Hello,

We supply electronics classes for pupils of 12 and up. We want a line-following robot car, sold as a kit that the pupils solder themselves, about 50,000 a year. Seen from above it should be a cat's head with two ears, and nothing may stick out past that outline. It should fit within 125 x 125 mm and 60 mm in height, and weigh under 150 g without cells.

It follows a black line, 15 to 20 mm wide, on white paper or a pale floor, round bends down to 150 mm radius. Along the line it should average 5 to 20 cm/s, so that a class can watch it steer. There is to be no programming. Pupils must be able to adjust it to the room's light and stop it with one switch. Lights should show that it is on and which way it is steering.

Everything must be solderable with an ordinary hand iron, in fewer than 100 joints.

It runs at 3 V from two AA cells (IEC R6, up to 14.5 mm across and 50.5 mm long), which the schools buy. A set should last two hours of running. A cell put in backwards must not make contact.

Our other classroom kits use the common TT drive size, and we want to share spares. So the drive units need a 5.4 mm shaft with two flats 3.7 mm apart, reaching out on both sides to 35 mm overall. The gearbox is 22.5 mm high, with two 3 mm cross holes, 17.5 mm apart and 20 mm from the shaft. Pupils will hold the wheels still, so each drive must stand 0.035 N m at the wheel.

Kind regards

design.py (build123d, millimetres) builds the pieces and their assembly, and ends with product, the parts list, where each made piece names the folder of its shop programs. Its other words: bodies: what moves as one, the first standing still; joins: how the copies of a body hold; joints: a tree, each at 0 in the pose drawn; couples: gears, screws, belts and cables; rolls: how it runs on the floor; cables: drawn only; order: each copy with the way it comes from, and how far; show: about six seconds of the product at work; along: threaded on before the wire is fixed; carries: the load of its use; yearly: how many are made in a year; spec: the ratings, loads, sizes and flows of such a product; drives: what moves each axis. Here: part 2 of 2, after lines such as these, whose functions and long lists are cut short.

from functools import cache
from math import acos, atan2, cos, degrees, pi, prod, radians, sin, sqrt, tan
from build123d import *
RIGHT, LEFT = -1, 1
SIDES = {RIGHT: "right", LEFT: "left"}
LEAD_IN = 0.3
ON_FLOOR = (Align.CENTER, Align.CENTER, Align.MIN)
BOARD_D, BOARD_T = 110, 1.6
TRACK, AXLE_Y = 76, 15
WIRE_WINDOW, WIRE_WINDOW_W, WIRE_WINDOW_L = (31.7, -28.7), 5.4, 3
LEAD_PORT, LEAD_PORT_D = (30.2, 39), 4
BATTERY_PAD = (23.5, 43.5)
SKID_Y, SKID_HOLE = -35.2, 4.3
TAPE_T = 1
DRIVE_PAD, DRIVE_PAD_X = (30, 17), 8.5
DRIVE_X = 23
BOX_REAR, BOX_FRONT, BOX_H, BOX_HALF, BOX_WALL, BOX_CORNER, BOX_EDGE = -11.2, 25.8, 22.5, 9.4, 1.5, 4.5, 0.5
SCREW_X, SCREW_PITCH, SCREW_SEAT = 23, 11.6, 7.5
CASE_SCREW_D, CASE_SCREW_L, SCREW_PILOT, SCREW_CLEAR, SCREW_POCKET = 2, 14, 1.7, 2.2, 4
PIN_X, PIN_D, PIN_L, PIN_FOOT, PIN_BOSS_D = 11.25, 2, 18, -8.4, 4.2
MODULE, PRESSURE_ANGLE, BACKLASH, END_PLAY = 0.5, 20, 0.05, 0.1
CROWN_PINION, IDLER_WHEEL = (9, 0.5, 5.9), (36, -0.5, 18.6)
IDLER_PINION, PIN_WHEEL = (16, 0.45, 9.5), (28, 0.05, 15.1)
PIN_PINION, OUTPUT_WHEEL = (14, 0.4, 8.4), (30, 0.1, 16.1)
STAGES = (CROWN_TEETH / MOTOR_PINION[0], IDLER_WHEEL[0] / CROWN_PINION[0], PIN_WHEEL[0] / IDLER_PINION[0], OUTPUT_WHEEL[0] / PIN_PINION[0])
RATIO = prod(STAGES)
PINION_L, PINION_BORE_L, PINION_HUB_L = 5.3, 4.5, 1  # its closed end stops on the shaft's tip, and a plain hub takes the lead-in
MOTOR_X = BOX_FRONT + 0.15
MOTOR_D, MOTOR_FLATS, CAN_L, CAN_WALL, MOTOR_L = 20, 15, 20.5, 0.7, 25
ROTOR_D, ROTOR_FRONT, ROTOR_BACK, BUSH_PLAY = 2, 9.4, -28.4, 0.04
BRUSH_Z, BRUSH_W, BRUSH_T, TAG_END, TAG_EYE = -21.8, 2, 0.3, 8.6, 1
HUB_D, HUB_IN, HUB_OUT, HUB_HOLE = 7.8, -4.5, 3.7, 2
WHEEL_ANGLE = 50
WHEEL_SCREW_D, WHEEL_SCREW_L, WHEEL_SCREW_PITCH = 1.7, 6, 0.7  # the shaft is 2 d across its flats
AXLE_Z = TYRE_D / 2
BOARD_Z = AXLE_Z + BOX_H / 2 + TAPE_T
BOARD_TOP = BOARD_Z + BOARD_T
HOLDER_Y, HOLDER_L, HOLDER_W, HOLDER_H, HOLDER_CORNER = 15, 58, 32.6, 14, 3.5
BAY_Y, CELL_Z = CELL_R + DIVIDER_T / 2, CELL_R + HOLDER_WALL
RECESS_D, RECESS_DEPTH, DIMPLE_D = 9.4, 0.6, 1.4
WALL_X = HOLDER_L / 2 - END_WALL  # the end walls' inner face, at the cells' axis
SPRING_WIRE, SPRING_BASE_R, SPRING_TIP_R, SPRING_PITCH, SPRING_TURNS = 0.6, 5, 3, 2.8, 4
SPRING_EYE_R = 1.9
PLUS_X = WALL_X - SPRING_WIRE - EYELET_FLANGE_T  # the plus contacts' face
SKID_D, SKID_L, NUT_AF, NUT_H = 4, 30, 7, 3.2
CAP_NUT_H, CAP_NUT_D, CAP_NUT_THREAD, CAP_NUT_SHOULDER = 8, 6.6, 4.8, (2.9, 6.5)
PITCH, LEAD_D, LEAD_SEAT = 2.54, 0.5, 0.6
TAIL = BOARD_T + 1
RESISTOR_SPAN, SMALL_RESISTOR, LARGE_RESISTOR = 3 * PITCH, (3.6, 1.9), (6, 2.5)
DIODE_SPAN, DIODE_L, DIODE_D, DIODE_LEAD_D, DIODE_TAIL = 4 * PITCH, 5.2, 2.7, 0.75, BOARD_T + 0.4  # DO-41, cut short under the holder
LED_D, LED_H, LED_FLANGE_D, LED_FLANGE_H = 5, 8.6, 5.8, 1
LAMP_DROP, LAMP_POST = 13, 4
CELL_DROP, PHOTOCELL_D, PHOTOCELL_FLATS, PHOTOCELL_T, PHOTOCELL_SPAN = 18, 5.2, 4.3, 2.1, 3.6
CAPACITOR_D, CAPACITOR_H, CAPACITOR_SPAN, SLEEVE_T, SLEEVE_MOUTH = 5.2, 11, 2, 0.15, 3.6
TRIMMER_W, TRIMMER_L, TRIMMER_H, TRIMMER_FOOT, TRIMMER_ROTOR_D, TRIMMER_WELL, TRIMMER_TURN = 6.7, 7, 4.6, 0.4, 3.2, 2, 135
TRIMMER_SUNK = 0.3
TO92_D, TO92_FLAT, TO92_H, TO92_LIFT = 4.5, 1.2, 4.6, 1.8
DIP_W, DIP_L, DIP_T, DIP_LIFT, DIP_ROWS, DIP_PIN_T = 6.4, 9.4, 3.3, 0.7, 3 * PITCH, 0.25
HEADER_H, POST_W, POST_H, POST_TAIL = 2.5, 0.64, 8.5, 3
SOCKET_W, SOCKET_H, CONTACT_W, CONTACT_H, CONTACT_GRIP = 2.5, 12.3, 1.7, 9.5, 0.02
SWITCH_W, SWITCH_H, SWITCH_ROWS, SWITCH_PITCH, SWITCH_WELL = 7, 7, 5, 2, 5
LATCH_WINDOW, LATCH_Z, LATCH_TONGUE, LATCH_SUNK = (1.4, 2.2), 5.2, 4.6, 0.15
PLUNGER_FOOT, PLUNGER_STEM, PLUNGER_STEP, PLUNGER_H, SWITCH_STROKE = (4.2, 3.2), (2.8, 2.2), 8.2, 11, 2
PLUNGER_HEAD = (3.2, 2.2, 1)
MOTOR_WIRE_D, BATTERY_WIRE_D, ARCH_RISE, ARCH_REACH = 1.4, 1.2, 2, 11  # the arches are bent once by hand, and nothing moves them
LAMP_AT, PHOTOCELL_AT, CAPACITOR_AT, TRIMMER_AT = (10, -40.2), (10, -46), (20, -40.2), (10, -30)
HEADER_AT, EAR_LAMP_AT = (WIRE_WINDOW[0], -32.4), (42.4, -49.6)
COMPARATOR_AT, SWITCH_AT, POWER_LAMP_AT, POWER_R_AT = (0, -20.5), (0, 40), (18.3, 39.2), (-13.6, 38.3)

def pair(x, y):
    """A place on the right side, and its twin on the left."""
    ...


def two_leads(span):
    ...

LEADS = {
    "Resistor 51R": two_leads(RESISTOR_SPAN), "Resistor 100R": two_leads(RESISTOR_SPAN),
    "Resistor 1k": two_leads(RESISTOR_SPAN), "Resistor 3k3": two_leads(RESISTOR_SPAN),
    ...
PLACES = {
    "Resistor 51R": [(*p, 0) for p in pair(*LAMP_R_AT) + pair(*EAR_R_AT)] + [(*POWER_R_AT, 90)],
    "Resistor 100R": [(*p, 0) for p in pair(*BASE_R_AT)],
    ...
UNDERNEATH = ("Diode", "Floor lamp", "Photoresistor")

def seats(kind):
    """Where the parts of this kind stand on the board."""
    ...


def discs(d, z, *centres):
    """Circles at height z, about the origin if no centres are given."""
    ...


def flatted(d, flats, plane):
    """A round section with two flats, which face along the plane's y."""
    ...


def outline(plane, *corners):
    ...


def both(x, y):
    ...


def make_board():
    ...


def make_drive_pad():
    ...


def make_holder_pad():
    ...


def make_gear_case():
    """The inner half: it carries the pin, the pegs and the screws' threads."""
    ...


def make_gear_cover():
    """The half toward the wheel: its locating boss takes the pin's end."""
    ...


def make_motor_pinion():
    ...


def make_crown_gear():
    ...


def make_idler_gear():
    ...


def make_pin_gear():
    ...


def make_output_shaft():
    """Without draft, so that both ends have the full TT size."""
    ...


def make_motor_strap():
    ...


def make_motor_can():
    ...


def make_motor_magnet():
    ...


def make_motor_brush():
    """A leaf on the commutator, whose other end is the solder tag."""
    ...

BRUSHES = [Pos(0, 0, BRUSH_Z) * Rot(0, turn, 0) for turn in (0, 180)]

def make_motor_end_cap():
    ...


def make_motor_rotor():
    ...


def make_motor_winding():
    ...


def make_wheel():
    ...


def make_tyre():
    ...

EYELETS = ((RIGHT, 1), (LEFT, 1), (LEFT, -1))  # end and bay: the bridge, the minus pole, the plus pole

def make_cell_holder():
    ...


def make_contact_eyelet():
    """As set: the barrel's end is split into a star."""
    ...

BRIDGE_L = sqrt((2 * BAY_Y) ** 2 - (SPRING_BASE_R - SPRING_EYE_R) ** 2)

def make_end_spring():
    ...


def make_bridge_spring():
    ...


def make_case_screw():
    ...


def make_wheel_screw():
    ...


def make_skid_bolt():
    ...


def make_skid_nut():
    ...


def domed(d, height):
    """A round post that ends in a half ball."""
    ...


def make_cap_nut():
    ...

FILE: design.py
def make_gear_pin():
    with BuildPart() as pin:
        Cylinder(PIN_D / 2, PIN_L, align=ON_FLOOR)
        chamfer(pin.edges().filter_by(GeomType.CIRCLE), 0.2)
    return pin.part


# ---------------------------------------------------------------- electronic parts (bought)

def tails(kind, top=0):
    """Straight leads through the board."""
    with BuildPart() as leads:
        extrude(discs(LEAD_D, -TAIL, *LEADS[kind]), TAIL + top)
    return leads.part


def bent_lead(*corners, r=0.4, d=LEAD_D):
    """A lead in the xz plane that starts straight up."""
    with BuildPart() as lead:
        with BuildLine(Plane.XZ) as path:
            FilletPolyline(*corners, radius=r)
        with BuildSketch(Plane.XY.offset(corners[0][1])):
            with Locations((corners[0][0], 0)):
                Circle(d / 2)
        sweep(path=path.line)
    return lead.part


@cache
def make_resistor(size):
    length, d = size
    with BuildPart() as body:
        with BuildSketch():
            with Locations(*pair(0.35 * length, 0)):
                RectangleRounded(0.3 * length, d, 0.14 * length)
            Rectangle(0.7 * length, 0.85 * d)
            Rectangle(2 * length, d, align=(Align.CENTER, Align.MIN), mode=Mode.INTERSECT)
            with Locations(*pair(length / 2, 0)):
                Rectangle(2 * LEAD_SEAT, LEAD_D, mode=Mode.SUBTRACT)
        revolve(axis=Axis.X)
    return body.part


@cache
def make_resistor_lead(size):
    length, d = size
    return bent_lead((RESISTOR_SPAN / 2, -TAIL), (RESISTOR_SPAN / 2, d / 2), (length / 2 - LEAD_SEAT, d / 2), r=0.6)


def make_diode():
    with BuildPart() as body:
        with Locations((0, 0, DIODE_D / 2)):
            Cylinder(DIODE_D / 2, DIODE_L, rotation=(0, 90, 0))
        fillet(body.edges().filter_by(GeomType.CIRCLE), LEAD_IN)
        with Locations(*[(x, y, DIODE_D / 2) for x, y in two_leads(DIODE_L)]):
            Cylinder(DIODE_LEAD_D / 2, 2 * LEAD_SEAT, rotation=(0, 90, 0), mode=Mode.SUBTRACT)
    return body.part


def make_diode_lead():
    return bent_lead((DIODE_SPAN / 2, -DIODE_TAIL), (DIODE_SPAN / 2, DIODE_D / 2), (DIODE_L / 2 - LEAD_SEAT, DIODE_D / 2), r=0.8, d=DIODE_LEAD_D)


def lens():
    with BuildPart() as body:
        add(domed(LED_D, LED_H))
        with BuildSketch():
            Circle(LED_FLANGE_D / 2)
            with Locations((-LED_D / 2 - 0.05, 0)):  # the cathode's flat
                Rectangle(1, LED_D, align=(Align.MAX, Align.CENTER), mode=Mode.SUBTRACT)
        extrude(amount=LED_FLANGE_H)
    return body.part


@cache
def make_indicator_lamp():
    with BuildPart() as lamp:
        add([lens(), tails("Ear lamp")])
    return lamp.part


def make_floor_lamp():
    with BuildPart() as lamp:
        add(lens())
        add(tails("Floor lamp", LAMP_POST), mode=Mode.SUBTRACT)
    return lamp.part


def make_lamp_lead():
    with BuildPart() as lead:
        extrude(discs(LEAD_D, -TAIL), TAIL + LAMP_DROP + LAMP_POST)
    return lead.part


def make_photoresistor():
    with BuildPart() as cell:
        extrude(flatted(PHOTOCELL_D, PHOTOCELL_FLATS, Plane.XY.offset(CELL_DROP)), PHOTOCELL_T)
        fillet(cell.edges().group_by(Axis.Z)[-1], BOX_EDGE)
        for way in (1, -1):
            near, far = way * PITCH / 2, way * PHOTOCELL_SPAN / 2
            add(bent_lead((near, -TAIL), (near, 2), (far, CELL_DROP - 2), (far, CELL_DROP + 1), r=10))
    return cell.part


def capacitor_form(inset):
    """The can with its rolled waist."""
    with BuildPart() as can:
        extrude(discs(CAPACITOR_D - 2 * inset, inset), CAPACITOR_H - 2 * inset)
        fillet(can.edges().filter_by(GeomType.CIRCLE), 0.6 - inset)
        with Locations((0, 0, 1.8)):
            Torus(CAPACITOR_D / 2 + 0.5, 0.8 + inset, mode=Mode.SUBTRACT)
    return can.part


def make_capacitor():
    with BuildPart() as can:
        add([capacitor_form(SLEEVE_T), tails("Capacitor", 1)])
    return can.part


def make_capacitor_sleeve():
    with BuildPart() as sleeve:
        add(capacitor_form(0))
        add(capacitor_form(SLEEVE_T), mode=Mode.SUBTRACT)
        Hole(SLEEVE_MOUTH / 2)
    return sleeve.part


def make_trimmer():
    with BuildPart() as case:
        Box(TRIMMER_W, TRIMMER_L, TRIMMER_H, align=ON_FLOOR)
        fillet(case.edges().filter_by(Axis.Z), 0.3)
        Box(TRIMMER_W - 2, TRIMMER_L, TRIMMER_FOOT, align=ON_FLOOR, mode=Mode.SUBTRACT)
        extrude(discs(TRIMMER_ROTOR_D + 0.1, TRIMMER_H), -TRIMMER_WELL, mode=Mode.SUBTRACT)
        chamfer(case.edges().filter_by(GeomType.CIRCLE).sort_by(SortBy.RADIUS)[-2:].sort_by(Axis.Z)[-1], TRIMMER_SUNK)
        add(tails("Trimmer", 1))
    return case.part


def make_trimmer_rotor():
    with BuildPart() as rotor:
        extrude(discs(TRIMMER_ROTOR_D, TRIMMER_H - TRIMMER_SUNK), TRIMMER_SUNK - TRIMMER_WELL)
        with BuildSketch(Plane.XY.offset(TRIMMER_H)):
            for turn in (0, 90):
                Rectangle(0.8 * TRIMMER_ROTOR_D, 0.6, rotation=turn)
        extrude(amount=-TRIMMER_WELL / 2, mode=Mode.SUBTRACT)
    return rotor.part


def make_transistor():
    with BuildPart() as body:
        with BuildSketch(Plane.XY.offset(TO92_LIFT)):
            Circle(TO92_D / 2)
            with Locations((TO92_FLAT, 0)):
                Rectangle(TO92_D, TO92_D, align=(Align.MIN, Align.CENTER), mode=Mode.SUBTRACT)
        extrude(amount=TO92_H)
        extrude(discs(LEAD_D, TO92_LIFT, *[(0, y / 2) for _, y in LEADS["Transistor"]]), 1, mode=Mode.SUBTRACT)
    return body.part


def make_transistor_leg():
    return bent_lead((PITCH, -TAIL), (PITCH, 0.3), (PITCH / 2, TO92_LIFT - 0.4), (PITCH / 2, TO92_LIFT + 1))


def make_transistor_base():
    with BuildPart() as lead:
        extrude(discs(LEAD_D, -TAIL), TAIL + TO92_LIFT + 1)
    return lead.part


def make_comparator():
    with BuildPart() as body:
        with BuildSketch(Plane.XY.offset(DIP_LIFT + DIP_T / 2)):
            Rectangle(DIP_W, DIP_L)
        extrude(amount=DIP_T / 2, both=True, taper=6)
        extrude(discs(1.8, DIP_LIFT + DIP_T, (0, 0.2 - DIP_L / 2)), -0.6, mode=Mode.SUBTRACT)
        extrude(discs(1, DIP_LIFT + DIP_T, (DIP_W / 2 - 1.3, 1.3 - DIP_L / 2)), -0.15, mode=Mode.SUBTRACT)
        add([make_comparator_pin().moved(place) for place in DIP_PINS], mode=Mode.SUBTRACT)
    return body.part


DIP_PINS = [Pos(x, y) * Rot(0, 0, 0 if x > 0 else 180) for x, y in LEADS["Comparator"]]


@cache
def make_comparator_pin():
    top, half = DIP_LIFT + (DIP_T + DIP_PIN_T) / 2, DIP_PIN_T / 2
    with BuildPart() as pin:
        knee = outline(Plane.XZ, (half, 0), (half, top - half), (0, top), (-1.2, top), (-1.2, top - DIP_PIN_T), (-half, top - DIP_PIN_T), (-half, 0))
        extrude(knee, 0.7, both=True)
        with Locations((0, 0, -TAIL)):
            Box(DIP_PIN_T, LEAD_D, TAIL, align=ON_FLOOR)
    return pin.part


def make_header():
    with BuildPart() as body:
        with BuildSketch() as block:
            Rectangle(PITCH, PITCH)
            chamfer(block.vertices(), 0.4)
            Rectangle(POST_W, POST_W, mode=Mode.SUBTRACT)
        with Locations(*LEADS["Header"]):
            add(extrude(amount=HEADER_H, mode=Mode.PRIVATE))
    return body.part


def make_header_pin():
    with BuildPart() as pin:
        with Locations((0, 0, -POST_TAIL)):
            Box(POST_W, POST_W, POST_TAIL + POST_H, align=ON_FLOOR)
        chamfer(pin.edges().group_by(Axis.Z)[-1], 0.2)
    return pin.part


def make_socket():
    with BuildPart() as housing:
        Box(SOCKET_W, SOCKET_W, SOCKET_H, align=ON_FLOOR)
        Box(1, 1, 1, align=ON_FLOOR, mode=Mode.SUBTRACT)
        with Locations((0, 0, 1)):
            Box(CONTACT_W, CONTACT_W, SOCKET_H, align=ON_FLOOR, mode=Mode.SUBTRACT)
        with Locations((0, -SOCKET_W / 2, LATCH_Z)):
            Box(LATCH_WINDOW[0], SOCKET_W - CONTACT_W, LATCH_WINDOW[1], mode=Mode.SUBTRACT)
            Box(LATCH_WINDOW[0], 2 * LATCH_SUNK, LATCH_TONGUE, align=ON_FLOOR, mode=Mode.SUBTRACT)
    return housing.part


def make_socket_contact():
    with BuildPart() as contact:
        with BuildSketch(Plane.XY.offset(1)):
            Rectangle(CONTACT_W, CONTACT_W)
        extrude(amount=CONTACT_H)
        Box(POST_W - CONTACT_GRIP, POST_W - CONTACT_GRIP, POST_H - HEADER_H + 1, align=ON_FLOOR, mode=Mode.SUBTRACT)
    return contact.part


def make_switch():
    with BuildPart() as body:
        Box(SWITCH_W, SWITCH_W, SWITCH_H, align=ON_FLOOR)
        fillet(body.edges().filter_by(Axis.Z), 0.4)
        with BuildSketch(Plane.XY.offset(SWITCH_H)):
            Rectangle(PLUNGER_FOOT[0] + 0.1, PLUNGER_FOOT[1] + 0.1)
        extrude(amount=-SWITCH_WELL, mode=Mode.SUBTRACT)
        add(tails("Switch"))
    return body.part


def make_switch_plunger():
    foot = SWITCH_H - SWITCH_WELL + SWITCH_STROKE
    with BuildPart() as plunger:
        with Locations((0, 0, foot)):
            Box(*PLUNGER_FOOT, PLUNGER_STEP - foot, align=ON_FLOOR)
            Box(*PLUNGER_STEM, PLUNGER_H - foot, align=ON_FLOOR)
        with Locations((0, 0, PLUNGER_H - PLUNGER_HEAD[2])):
            Box(*PLUNGER_HEAD, align=ON_FLOOR)
        chamfer(plunger.edges().group_by(Axis.Z)[-1], 0.2)
    return plunger.part


# ---------------------------------------------------------------- placing

def meshed(teeth, angle, other_teeth):
    """The turn of a gear that puts its gap against the tooth of one that is turned by angle."""
    return (180 - teeth * angle) / other_teeth


PIN_GEAR_TURN = meshed(OUTPUT_WHEEL[0], WHEEL_ANGLE, PIN_PINION[0])
IDLER_TURN = meshed(PIN_WHEEL[0], PIN_GEAR_TURN, IDLER_PINION[0])
CROWN_TURN = 180 + meshed(IDLER_WHEEL[0], IDLER_TURN, CROWN_PINION[0])
DRIVES = [Location(Plane((side * DRIVE_X, AXLE_Y, AXLE_Z), x_dir=(0, -1, 0), z_dir=(side, 0, 0))) for side in SIDES]
MOTORS = [drive * Location(Plane((MOTOR_X, 0, 0), x_dir=(0, 1, 0), z_dir=(-1, 0, 0))) for drive in DRIVES]
ROTORS = [motor * Rot(0, 0, 90 - CROWN_TURN * STAGES[0]) for motor in MOTORS]
WHEELS = [drive * Pos(0, 0, TRACK / 2 - DRIVE_X) * Rot(0, 0, WHEEL_ANGLE) for drive in DRIVES]
HOLDER = Pos(0, HOLDER_Y, BOARD_TOP + TAPE_T)
SOCKETS = [seat * Pos(x, y, HEADER_H) for seat in seats("Header") for x, y in LEADS["Header"]]
BRIDGE_TURN = degrees(atan2(SPRING_BASE_R - SPRING_EYE_R, BRIDGE_L))


def contact(end, bay, x):
    """On a bay's axis, x from the holder's middle toward that end, with z pointing at the cell."""
    return HOLDER * Location(Plane((end * x, bay * BAY_Y, CELL_Z), x_dir=(0, -end, 0), z_dir=(-end, 0, 0)))


def lying(kind, size):
    return [seat * Pos(0, 0, size[1] / 2) for seat in seats(kind)]


def both_ends(kind):
    return [seat * Rot(0, 0, turn) for seat in seats(kind) for turn in (0, 180)]


if __name__ == "__main__":
    case_screw, wheel_screw, gear_pin, drive_pad = make_case_screw(), make_wheel_screw(), make_gear_pin(), make_drive_pad()
    lamp, lamp_lead, photoresistor = make_floor_lamp(), make_lamp_lead(), make_photoresistor()
    capacitor, sleeve, trimmer, trimmer_rotor = make_capacitor(), make_capacitor_sleeve(), make_trimmer(), make_trimmer_rotor()
    transistor, leg, base = make_transistor(), make_transistor_leg(), make_transistor_base()
    diode, diode_lead = make_diode(), make_diode_lead()
    header, header_pin, socket, socket_contact = make_header(), make_header_pin(), make_socket(), make_socket_contact()
    assembly = Compound(children=[
        Pos(0, 0, BOARD_Z) * make_board(),  # Board-1
        *[drive * Rot(180, 0, 0) * make_gear_case() for drive in DRIVES],  # Gear case
        *[drive * make_gear_cover() for drive in DRIVES],  # Gear cover
        *[drive * Pos(*at, SCREW_SEAT) * case_screw for drive in DRIVES for at in both(SCREW_X, SCREW_PITCH / 2)],  # Case screw
        *[drive * Pos(PIN_X, 0, PIN_FOOT) * gear_pin for drive in DRIVES],  # Gear pin
        *[drive * Pos(PIN_X, 0) * Rot(0, 0, CROWN_TURN) * make_crown_gear() for drive in DRIVES],  # Crown gear
        *[drive * Rot(0, 0, IDLER_TURN) * make_idler_gear() for drive in DRIVES],  # Idler gear
        *[drive * Pos(PIN_X, 0) * Rot(0, 0, 180 + PIN_GEAR_TURN) * make_pin_gear() for drive in DRIVES],  # Pin gear
        *[drive * Rot(0, 0, WHEEL_ANGLE) * make_output_shaft() for drive in DRIVES],  # Output shaft
        *[drive * make_motor_strap() for drive in DRIVES],  # Motor strap
        *[motor * make_motor_can() for motor in MOTORS],  # Motor can
        *[motor * make_motor_end_cap() for motor in MOTORS],  # Motor end cap
        *[motor * Rot(0, 0, turn) * make_motor_magnet() for motor in MOTORS for turn in (0, 180)],  # Motor magnet
        *[motor * place * make_motor_brush() for motor in MOTORS for place in BRUSHES],  # Motor brush
        *[rotor * make_motor_rotor() for rotor in ROTORS],  # Motor rotor
        *[rotor * Rot(0, 0, turn) * make_motor_winding() for rotor in ROTORS for turn in (0, 120, 240)],  # Motor winding
        *[rotor * Pos(0, 0, ROTOR_FRONT - PINION_BORE_L) * make_motor_pinion() for rotor in ROTORS],  # Motor pinion
        *[wheel * make_wheel() for wheel in WHEELS],  # Wheel
        *[wheel * make_tyre() for wheel in WHEELS],  # Tyre
        *[wheel * Pos(0, 0, HUB_OUT) * wheel_screw for wheel in WHEELS],  # Wheel screw
        *[Pos(side * DRIVE_X, AXLE_Y - DRIVE_PAD_X, BOARD_Z - TAPE_T) * Rot(0, 0, 90) * drive_pad for side in SIDES],  # Drive pad
        Pos(0, HOLDER_Y, BOARD_TOP) * make_holder_pad(),  # Holder pad-1
        HOLDER * make_cell_holder(),  # Cell holder-1
        *[contact(end, bay, HOLDER_L / 2 - RECESS_DEPTH) * make_contact_eyelet() for end, bay in EYELETS],  # Contact eyelet
        contact(RIGHT, 1, WALL_X - SPRING_WIRE / 2) * Rot(0, 0, 180 - BRIDGE_TURN) * make_bridge_spring(),  # Bridge spring-1
        contact(LEFT, 1, WALL_X - SPRING_WIRE / 2) * make_end_spring(),  # End spring-1
        Pos(0, SKID_Y, BOARD_TOP) * make_skid_bolt(),  # Skid bolt-1
        Pos(0, SKID_Y, BOARD_Z - NUT_H) * make_skid_nut(),  # Skid nut-1
        Pos(0, SKID_Y, CAP_NUT_H) * Rot(180, 0, 0) * make_cap_nut(),  # Cap nut-1
        *[place * make_resistor(SMALL_RESISTOR) for place in lying("Resistor 51R", SMALL_RESISTOR)],  # Resistor 51R
        *[place * make_resistor(LARGE_RESISTOR) for place in lying("Resistor 100R", LARGE_RESISTOR)],  # Resistor 100R
        *[place * make_resistor(LARGE_RESISTOR) for place in lying("Resistor 1k", LARGE_RESISTOR)],  # Resistor 1k
        *[place * make_resistor(LARGE_RESISTOR) for place in lying("Resistor 3k3", LARGE_RESISTOR)],  # Resistor 3k3
        *[place * make_resistor_lead(SMALL_RESISTOR) for place in both_ends("Resistor 51R")],  # Resistor 51R lead
        *[place * make_resistor_lead(LARGE_RESISTOR) for place in both_ends("Resistor 100R")],  # Resistor 100R lead
        *[place * make_resistor_lead(LARGE_RESISTOR) for place in both_ends("Resistor 1k")],  # Resistor 1k lead
        *[place * make_resistor_lead(LARGE_RESISTOR) for place in both_ends("Resistor 3k3")],  # Resistor 3k3 lead
        *[seat * diode for seat in seats("Diode")],  # Diode
        *[place * diode_lead for place in both_ends("Diode")],  # Diode lead
        *[seat * make_indicator_lamp() for seat in seats("Ear lamp")],  # Ear lamp
        seats("Power lamp")[0] * make_indicator_lamp(),  # Power lamp-1
        *[seat * Pos(0, 0, LAMP_DROP) * lamp for seat in seats("Floor lamp")],  # Floor lamp
        *[seat * Pos(*at) * lamp_lead for seat in seats("Floor lamp") for at in LEADS["Floor lamp"]],  # Lamp lead
        *[seat * photoresistor for seat in seats("Photoresistor")],  # Photoresistor
        *[seat * capacitor for seat in seats("Capacitor")],  # Capacitor
        *[seat * sleeve for seat in seats("Capacitor")],  # Capacitor sleeve
        *[seat * trimmer for seat in seats("Trimmer")],  # Trimmer
        *[seat * trimmer_rotor for seat in seats("Trimmer")],  # Trimmer rotor
        *[seat * transistor for seat in seats("Transistor")],  # Transistor
        *[seat * Rot(0, 0, turn) * leg for seat in seats("Transistor") for turn in (-90, 90)],  # Transistor leg
        *[seat * base for seat in seats("Transistor")],  # Transistor base
        seats("Comparator")[0] * make_comparator(),  # Comparator-1
        *[seats("Comparator")[0] * place * make_comparator_pin() for place in DIP_PINS],  # Comparator pin
        seats("Switch")[0] * make_switch(),  # Switch-1
        seats("Switch")[0] * make_switch_plunger(),  # Switch plunger-1
        *[seat * header for seat in seats("Header")],  # Header
        *[place * Pos(0, 0, -HEADER_H) * header_pin for place in SOCKETS],  # Header pin
        *[place * socket for place in SOCKETS],  # Socket
        *[place * socket_contact for place in SOCKETS],  # Socket contact
    ])


# ---------------------------------------------------------------- product

def made(folder, material, finish, **more):
    return {"folder": folder, "material": material, "finish": finish, **more}


def unit(name, **parts):
    """The parts of one bought unit, each as (material, finish, grams)."""
    return {part.replace("_", " "): {"bought": name, "material": material, "finish": finish, "grams": grams} for part, (material, finish, grams) in parts.items()}


def copies(piece, n, each=1):
    """The copies of a piece that belong to unit number n."""
    return [f"{piece}-{(n - 1) * each + k + 1}" for k in range(each)]


def every(piece, count):
    return copies(piece, 1, count)


YELLOW, BLACK, GEAR_WHITE, BLUE = "#f7dc0a plastic", "#1b1b1d plastic", "#f3f1e8 plastic", "#0f8ff2 plastic"
RESISTORS = {"Resistor 51R": ("51 ohm 0.125 W", 0.03), "Resistor 100R": ("100 ohm 0.25 W", 0.08),
             "Resistor 1k": ("1 kohm 0.25 W", 0.08), "Resistor 3k3": ("3.3 kohm 0.25 W", 0.08)}
pieces = {
    "Board": made("board", "FR4", "white"),
    "Gear case": made("gear_case", "ABS", YELLOW),
    "Gear cover": made("gear_cover", "ABS", YELLOW),
    "Motor pinion": made("motor_pinion", "acetal (POM)", GEAR_WHITE),
    "Crown gear": made("crown_gear", "acetal (POM)", GEAR_WHITE),
    "Idler gear": made("idler_gear", "acetal (POM)", GEAR_WHITE),
    "Pin gear": made("pin_gear", "acetal (POM)", GEAR_WHITE),
    "Output shaft": made("output_shaft", "acetal (POM)", GEAR_WHITE),
    "Motor strap": made("motor_strap", "LDPE", "#e6e8e8 plastic", flexible=True),
    "Wheel": made("wheel", "ABS", YELLOW),
    "Tyre": made("tyre", "silicone", "black rubber"),
    "Cell holder": made("cell_holder", "ABS", BLACK),
    "Contact eyelet": made("contact_eyelet", "brass C260", "brass", set=True),
    # The springs carry the supply: plated carbon steel has a quarter of the resistance of stainless. They press a cell with 4 to 5 N.
    "Bridge spring": made("bridge_spring", "spring steel", "nickel", flexible=True),
    "End spring": made("end_spring", "spring steel", "nickel", flexible=True),
    "Drive pad": made("drive_pad", "foam", "white foam"),
    "Holder pad": made("holder_pad", "foam", "white foam"),
    "Gear pin": {"bought": f"ISO2338 {PIN_D}x{PIN_L}"},
    "Case screw": {"bought": f"TAPPING {CASE_SCREW_D}x{CASE_SCREW_L}", "finish": "zinc steel"},
    "Wheel screw": {"bought": f"truss-head tapping screw M{WHEEL_SCREW_D} x {WHEEL_SCREW_L}", "material": "steel", "finish": "zinc steel", "grams": 0.17,
                    "threads": [{"male": True, "d": WHEEL_SCREW_D, "pitch": -WHEEL_SCREW_PITCH, "from": [0, 0, 0], "to": [0, 0, -WHEEL_SCREW_L]}]},
    # The patch (DIN 267-28) on the bolt's tip locks the cap nut where it is set; the thread is drawn plain
    "Skid bolt": {"bought": f"ISO7045 M{SKID_D}x{SKID_L} with nylon locking patch", "finish": "zinc steel"},
    "Skid nut": {"bought": f"ISO4032 M{SKID_D}", "finish": "zinc steel"},
    "Cap nut": {"bought": f"DIN1587 M{SKID_D}", "finish": "zinc steel"},
    **unit("brushed DC motor, size 130, knurled shaft, 3 V 0.15 A free, 1 A stalled",
           Motor_can=("steel", "zinc steel", 5.6), Motor_end_cap=("PA6", BLACK, 0.9), Motor_magnet=("ferrite", "#38383a plastic", 2),
           Motor_brush=("phosphor bronze", "brass", 0.1), Motor_rotor=("steel", "steel", 5), Motor_winding=("copper", "copper", 0.7)),
    **{part: entry for kind, (rating, grams) in RESISTORS.items() for part, entry in
       unit(f"metal film resistor {rating}", **{kind: ("ceramic", "#3fb0e0 plastic", grams), f"{kind} lead": ("copper", "tin", 0.01)}).items()},
    **unit("Schottky diode 1N5819, DO-41, 40 V 1 A", Diode=("epoxy", BLACK, 0.1), Diode_lead=("copper", "tin", 0.03)),
    **unit("LED 5 mm, red, 2 V 30 mA", Ear_lamp=("epoxy", "#e3342b plastic", 0.25)),
    **unit("LED 5 mm, red with a milky lens, 2 V 30 mA", Power_lamp=("epoxy", "#c3c9cf plastic", 0.25)),
    **unit("LED 5 mm, red with a clear lens, 2 V 30 mA", Floor_lamp=("epoxy", "clear", 0.2), Lamp_lead=("copper", "tin", 0.04)),
    **unit("photoresistor GL5516, 5 to 10 kohm at 10 lux", Photoresistor=("ceramic", "tin", 0.2)),
    **unit("electrolytic capacitor 100 uF 16 V, 5 x 11", Capacitor=("aluminium", "aluminium", 0.4), Capacitor_sleeve=("PET", BLACK, 0.03)),
    **unit("trimmer potentiometer 3362P, 10 kohm", Trimmer=("PBT", BLUE, 0.4), Trimmer_rotor=("PBT", "#dcdcd6 plastic", 0.05)),
    **unit("PNP transistor SS8550D, TO-92, 25 V 1.5 A 1 W", Transistor=("epoxy", BLACK, 0.15), Transistor_leg=("copper", "tin", 0.01), Transistor_base=("copper", "tin", 0.01)),
    **unit("dual comparator LM393, DIP-8", Comparator=("epoxy", BLACK, 0.4), Comparator_pin=("copper", "tin", 0.01)),
    **unit("latching push switch 7 x 7, DPDT, 30 V 1 A", Switch=("PA6", "#e9e9ec plastic", 0.5), Switch_plunger=("acetal (POM)", "#2cc0f5 plastic", 0.1)),
    **unit("pin header 1 x 2, 2.54 mm, 3 A", Header=("PBT", "#e6e65a plastic", 0.05), Header_pin=("brass", "tin", 0.04)),
    **unit("crimp socket 1 x 1, 2.54 mm, 3 A", Socket=("PBT", BLACK, 0.06), Socket_contact=("phosphor bronze", "tin", 0.06)),
}

UP, DOWN = [0, 0, 1], [0, 0, -1]
STALL_TORQUE, GEAR_EFFICIENCY, FREE_RPM = 0.001, 0.72, 5100  # N m and rpm of the motor with 3 V on its tags
# The wheel joints turn both ways by hand, but are driven forward only, and one at a time
# The shaft's flats, tight in the hub, carry the wheel's torque; its screw only holds it on, and stays tight in the thread that it has formed.
bodies, joints, couples, drives, joins, gearmotor_steps = {"chassis": []}, [], [], [], [], []
for n, (side, name) in enumerate(SIDES.items(), 1):
    out, x = [side, 0, 0], side * DRIVE_X
    fixed = [f"Motor can-{n}", f"Motor end cap-{n}", *copies("Motor magnet", n, 2), *copies("Motor brush", n, 2)]
    turning = [f"Motor rotor-{n}", *copies("Motor winding", n, 3)]
    links = {
        "wheel": ([f"Output shaft-{n}", f"Wheel-{n}", f"Tyre-{n}", f"Wheel screw-{n}"], AXLE_Y, [1, 0, 0]),
        "pin gear": ([f"Pin gear-{n}"], AXLE_Y - PIN_X, [1, 0, 0]),
        "idler": ([f"Idler gear-{n}"], AXLE_Y, [1, 0, 0]),
        "crown gear": ([f"Crown gear-{n}"], AXLE_Y - PIN_X, [1, 0, 0]),
        "rotor": ([*turning, f"Motor pinion-{n}"], AXLE_Y - MOTOR_X, [0, -side, 0]),
    }
    for link, (members, y, axis) in links.items():
        bodies[f"{name} {link}"] = members
        joints.append({"name": f"{name} {link}", "type": "hinge", "on": "chassis", "moves": f"{name} {link}", "at": [x, y, AXLE_Z], "axis": axis})
    couples += [
        {"follows": f"{name} pin gear", "drive": f"{name} wheel", "ratio": -STAGES[3], "between": [f"Pin gear-{n}", f"Output shaft-{n}"]},
        {"follows": f"{name} idler", "drive": f"{name} pin gear", "ratio": -STAGES[2], "between": [f"Idler gear-{n}", f"Pin gear-{n}"]},
        {"follows": f"{name} crown gear", "drive": f"{name} idler", "ratio": -STAGES[1], "between": [f"Crown gear-{n}", f"Idler gear-{n}"]},
        {"follows": f"{name} rotor", "drive": f"{name} crown gear", "ratio": STAGES[0], "between": [f"Motor pinion-{n}", f"Crown gear-{n}"]},
    ]
    peak = round(STALL_TORQUE * RATIO * GEAR_EFFICIENCY, 3)
    drives.append({"joint": f"{name} wheel", "by": [f"Motor can-{n}", f"Motor rotor-{n}"], "rated": round(peak / 3, 3), "peak": peak,
                   "speed": round(6 * FREE_RPM / RATIO), "brake": False})
    bodies[f"{name} trimmer"] = [f"Trimmer rotor-{n}"]
    joints.append({"name": f"{name} trimmer", "type": "hinge", "on": "chassis", "moves": f"{name} trimmer", "at": [side * TRIMMER_AT[0], TRIMMER_AT[1], BOARD_TOP + TRIMMER_H],
                   "axis": UP, "range": [-TRIMMER_TURN, TRIMMER_TURN], "holds_by": [f"Trimmer-{n}", f"Trimmer rotor-{n}"]})
    joins += [
        [f"Motor pinion-{n}", f"Motor rotor-{n}", "press"], [f"Gear pin-{n}", f"Gear case-{n}", "press"], [f"Wheel-{n}", f"Output shaft-{n}", "press"],
        [f"Tyre-{n}", f"Wheel-{n}", "press"],  # stretched over the rim into its groove
        [f"Motor strap-{n}", f"Gear case-{n}", "snap"], [f"Motor strap-{n}", f"Gear cover-{n}", "snap"],
        # The glue is the tape's own adhesive: a drive is cut off with its wheel on, and goes back with a new pad
        [f"Drive pad-{n}", f"Gear case-{n}", "glue"], [f"Drive pad-{n}", f"Gear cover-{n}", "glue"], [f"Drive pad-{n}", "Board-1", "glue"],
    ]
    gearmotor_steps += [
        {"group": f"{name} drive", "steps": [
            {"put": [f"Gear case-{n}"]},
            {"put": [f"Gear pin-{n}"], "from": out, "travel": 15},
            {"put": [f"Crown gear-{n}"], "from": out, "travel": 20},
            {"group": f"{name} motor", "steps": [{"put": fixed + turning}, {"put": [f"Motor pinion-{n}"], "from": [0, 1, 0], "travel": 8}]},
            {"put": [f"@{name} motor"], "from": out, "travel": 25},
            {"put": [f"Idler gear-{n}"], "from": out, "travel": 15},
            {"put": [f"Pin gear-{n}"], "from": out, "travel": 12},
            {"put": [f"Output shaft-{n}"], "from": out, "travel": 30},
            {"put": [f"Gear cover-{n}"], "from": out, "travel": 22},  # teeth and bearings are greased first; the grease isn't drawn
            {"put": copies("Case screw", n, 2), "from": out, "travel": 20},
            {"put": [f"Motor strap-{n}"], "from": [0, -1, 0], "travel": 30},
            {"group": f"{name} tyred wheel", "steps": [{"put": [f"Wheel-{n}"]}, {"put": [f"Tyre-{n}"], "from": out, "travel": 8}]},
            {"put": [f"@{name} tyred wheel"], "from": out, "travel": 12},
            {"put": [f"Wheel screw-{n}"], "from": out, "travel": 10},
            {"put": [f"Drive pad-{n}"], "from": UP, "travel": 12},
        ]},
        {"put": [f"@{name} drive"], "from": DOWN, "travel": 35},  # onto its outline under the board, which centres the wheel in its slot
    ]

bodies["plunger"] = ["Switch plunger-1"]
joints.append({"name": "switch", "type": "slide", "on": "chassis", "moves": "plunger", "at": [*SWITCH_AT, BOARD_TOP + SWITCH_H], "axis": DOWN,
               "range": [0, SWITCH_STROKE], "holds_by": ["Switch-1", "Switch plunger-1"]})

# The parts in the order of soldering, each with its other pieces and how many of them it has
SOLDERED = {
    **{kind: {f"{kind} lead": 2} for kind in RESISTORS},
    "Diode": {"Diode lead": 2}, "Comparator": {"Comparator pin": 8}, "Trimmer": {"Trimmer rotor": 1}, "Transistor": {"Transistor leg": 2, "Transistor base": 1},
    "Header": {"Header pin": 2}, "Ear lamp": {}, "Power lamp": {}, "Switch": {"Switch plunger": 1}, "Capacitor": {"Capacitor sleeve": 1},
    "Floor lamp": {"Lamp lead": 2}, "Photoresistor": {},
}
NO_LEADS = ("Trimmer rotor", "Switch plunger", "Capacitor sleeve")
solder_steps = []
for kind, others in SOLDERED.items():
    for n in range(1, len(PLACES[kind]) + 1):
        extras = [copy for piece, each in others.items() for copy in copies(piece, n, each)]
        leads = [copy for copy in extras if not copy.startswith(NO_LEADS)] or [f"{kind}-{n}"]
        joins += [[lead, "Board-1", "solder"] for lead in leads]
        solder_steps.append({"put": [f"{kind}-{n}", *extras], "from": DOWN if kind in UNDERNEATH else UP, "travel": 15})
joins += [
    ["Holder pad-1", "Board-1", "glue"], ["Holder pad-1", "Cell holder-1", "glue"],
    *[[eyelet, "Cell holder-1", "stake"] for eyelet in every("Contact eyelet", 3)],
    ["Contact eyelet-1", "Bridge spring-1", "stake"], ["Contact eyelet-2", "End spring-1", "stake"],
    *[[f"Socket contact-{n}", f"Header pin-{n}", "press"] for n in range(1, 5)],  # spring contacts, plugged and pulled by hand
]


def cable(d, colour, *stations):
    return {"d": d, "finish": f"{colour} plastic", "through": [["chassis", [round(v, 2) for v in at], list(way)] for at, way in stations]}

def motor_wire(side, lane, upper, colour):
    """From the inner (lane -1) or outer socket over an arch, down through the window and round the motor's end to a tag."""
    x, y, socket_top = HEADER_AT[0] + lane * PITCH / 2, HEADER_AT[1], BOARD_TOP + HEADER_H + SOCKET_H
    tag_x, tag_y, tag_z = DRIVE_X - MOTOR_FLATS / 2 - BRUSH_T - MOTOR_WIRE_D / 2, AXLE_Y - MOTOR_X + BRUSH_Z, TAG_END - BRUSH_W / 2
    ahead = AXLE_Y - MOTOR_X + ROTOR_BACK - MOTOR_WIRE_D
    stations = [
        ((x, y - 0.1, socket_top - SOCKET_H + CONTACT_H + 1), (0, 0, 1)),
        ((x, y + 0.15, socket_top), (0, 0.3, 1)),
        ((x, y + 2 * ARCH_RISE, socket_top + ARCH_RISE), (0, 1, 0)),
        ((x, y + ARCH_REACH, (BOARD_TOP + socket_top) / 2 + 1), (0, 0, -1)),
        ((x, WIRE_WINDOW[1] + 2, BOARD_TOP + 1.8), (0, -0.8, -0.6)),
        ((x, WIRE_WINDOW[1], BOARD_Z + BOARD_T / 2), (0, -0.45, -0.9)),
    ]
    if upper:
        stations += [((x - 0.4, y - 0.8, BOARD_Z - 2.6), (-0.3, -1, -0.1)), ((DRIVE_X, ahead + 1.5, BOARD_Z - 2.8), (-1, -0.2, 0)),
                     ((tag_x + 2, ahead + 2.4, AXLE_Z + tag_z + 1), (-1, 0.6, -0.2)), ((tag_x, tag_y, AXLE_Z + tag_z), (-0.1, 1, -0.2))]
    else:
        stations += [((x + 0.3, y - 1, BOARD_Z - 4.2), (0, -1, -0.5)), ((DRIVE_X + 5, ahead, AXLE_Z + 2), (-0.7, -0.15, -0.7)),
                     ((DRIVE_X - 3.5, ahead, AXLE_Z - 6), (-0.8, 0.1, -0.55)), ((tag_x, tag_y, AXLE_Z - tag_z), (-0.1, 1, 0.1))]
    return cable(MOTOR_WIRE_D, colour, *[((side * px, py, pz), (side * u, v, w)) for (px, py, pz), (u, v, w) in stations])


def battery_lead(side, bay, colour, *run):
    """From an eyelet in the holder's left end, along its run, down through a rear hole and up into its pad."""
    (port_x, port_y), (pad_x, pad_y) = LEAD_PORT, BATTERY_PAD
    return cable(BATTERY_WIRE_D, colour, ((HOLDER_L / 2 - RECESS_DEPTH, HOLDER_Y + bay * BAY_Y, CELL_AXIS), (1, 0, 0)), *run,
                 ((side * port_x, port_y, BOARD_Z + BOARD_T / 2), (side * 0.2, 0.2, -1)),
                 ((side * (port_x + pad_x) / 2, (port_y + pad_y) / 2 + 1, BOARD_Z - 4.5), (-side, 0.6, 0)),
                 ((side * pad_x, pad_y, BOARD_Z), (0, 0, 1)))


CELL_AXIS, HOLDER_REAR = BOARD_TOP + TAPE_T + CELL_Z, HOLDER_Y + HOLDER_W / 2
# Supply: one rail, 3 V from two AA cells, 0.34 A running and 0.8 A at a start or stall. Cells, springs (0.16) and leads are 0.5 ohm, so a start
#   leaves 2.6 V on fresh cells and 2.2 V on half-used ones. The red lead feeds J1.1; the black lead returns from J1.2 through the
#   latching switch SW1, which is the stop and cuts both drives. The holder's shoulders keep a reversed cell off its contact.
# Right motor: transistor Q1 (1.5 A, gain 160 at least) on comparator output 7, diode D6, header J2, blue wire (plus) and green wire.
# Left motor: transistor Q2 (the same) on comparator output 1, diode D7, header J3, yellow wire (plus) and orange wire.
cables = [
    motor_wire(RIGHT, 1, True, "#1f8df0"), motor_wire(RIGHT, -1, False, "#19dfb4"),
    motor_wire(LEFT, -1, True, "#cfd43a"), motor_wire(LEFT, 1, False, "#f07a45"),
    battery_lead(LEFT, -1, "#d3261f",
                 ((HOLDER_L / 2 + 4.5, HOLDER_Y - 2, CELL_AXIS - 2), (0.1, 1, -0.45)),
                 ((HOLDER_L / 2 + 4.5, HOLDER_REAR - 4, BOARD_TOP + 2), (-0.1, 1, 0)),
                 ((LEAD_PORT[0] + 0.6, LEAD_PORT[1] - 4, BOARD_TOP + 2.4), (-0.3, 1, -0.1))),
    battery_lead(RIGHT, 1, "#1b1b1d",
                 ((HOLDER_L / 2 + 3.8, HOLDER_REAR - 3.5, CELL_AXIS - 1.5), (0, 1, -0.5)),
                 ((HOLDER_L / 2 - 3, HOLDER_REAR + 1.8, BOARD_TOP + 4), (-1, 0, -0.4)),
                 ((0, HOLDER_REAR + 1.5, BOARD_TOP + 1), (-1, 0, 0)),
                 ((POWER_R_AT[0], HOLDER_REAR + 1.5, BOARD_TOP + 1), (-1, 0.05, 0.05)),
                 ((4 - LEAD_PORT[0], LEAD_PORT[1] - 1.5, BOARD_TOP + 2), (-1, 0.45, -0.1))),
]

product = {
    "name": "Cat-head line-following car",
    "yearly": 50000,
    "pieces": pieces,
    "bodies": bodies,
    "joins": joins,
    "joints": joints,
    "couples": couples,
    "drives": drives,
    "cables": cables,
    "rolls": {"along": [0, -1, 0], "wheels": [["right wheel", "Tyre-1"], ["left wheel", "Tyre-2"]]},
    "order": [
        {"put": ["Board-1"]},
        *solder_steps,
        *gearmotor_steps,
        *[{"put": [f"Socket-{n}", f"Socket contact-{n}"], "from": UP, "travel": 12} for n in range(1, 5)],
        {"group": "holder", "steps": [
            {"put": ["Cell holder-1"]},
            {"put": ["Bridge spring-1"], "path": [[WALL_X - PLUS_X + END_PLAY, 0, 0], [0, 0, 15]]},
            {"put": ["End spring-1"], "from": UP, "travel": 15},
            {"put": ["Contact eyelet-1"], "path": [[6, 0, 0], [0, 0, 15]]},
            {"put": ["Contact eyelet-2"], "path": [[-18, 0, 0], [0, 0, 15]]},
            {"put": ["Contact eyelet-3"], "path": [[-6, 0, 0], [0, 0, 15]]},
            {"put": ["Holder pad-1"], "from": DOWN, "travel": 5},
        ]},
        {"put": ["@holder"], "from": UP, "travel": 25},
        {"put": ["Skid bolt-1"], "from": UP, "travel": 45},
        {"put": ["Skid nut-1"], "from": DOWN, "travel": 35},
        {"put": ["Cap nut-1"], "from": DOWN, "travel": 10},
    ],
    "show": [
        {"move": {"switch": SWITCH_STROKE}, "seconds": 0.4},
        {"light": True, "seconds": 0.2},
        {"move": {"right trimmer": TRIMMER_TURN / 2, "left trimmer": -TRIMMER_TURN / 2}, "seconds": 0.8},
        {"move": {"roll": 450}, "seconds": 4.2, "steady": True},
        {"move": {"switch": 0}, "seconds": 0.4},
    ],
    "carries": [{"on": ["Cell holder-1"], "newtons": 0.5}],  # two AA cells, which the kit comes without
    "spec": {
        "volts": 3,
        "size": [BOARD_D, BOARD_D, None],
        "grams": 125,  # an estimate, without cells
        "loads": [{"joint": drive["joint"], "newton_metres": drive["peak"]} for drive in drives],
    },
}
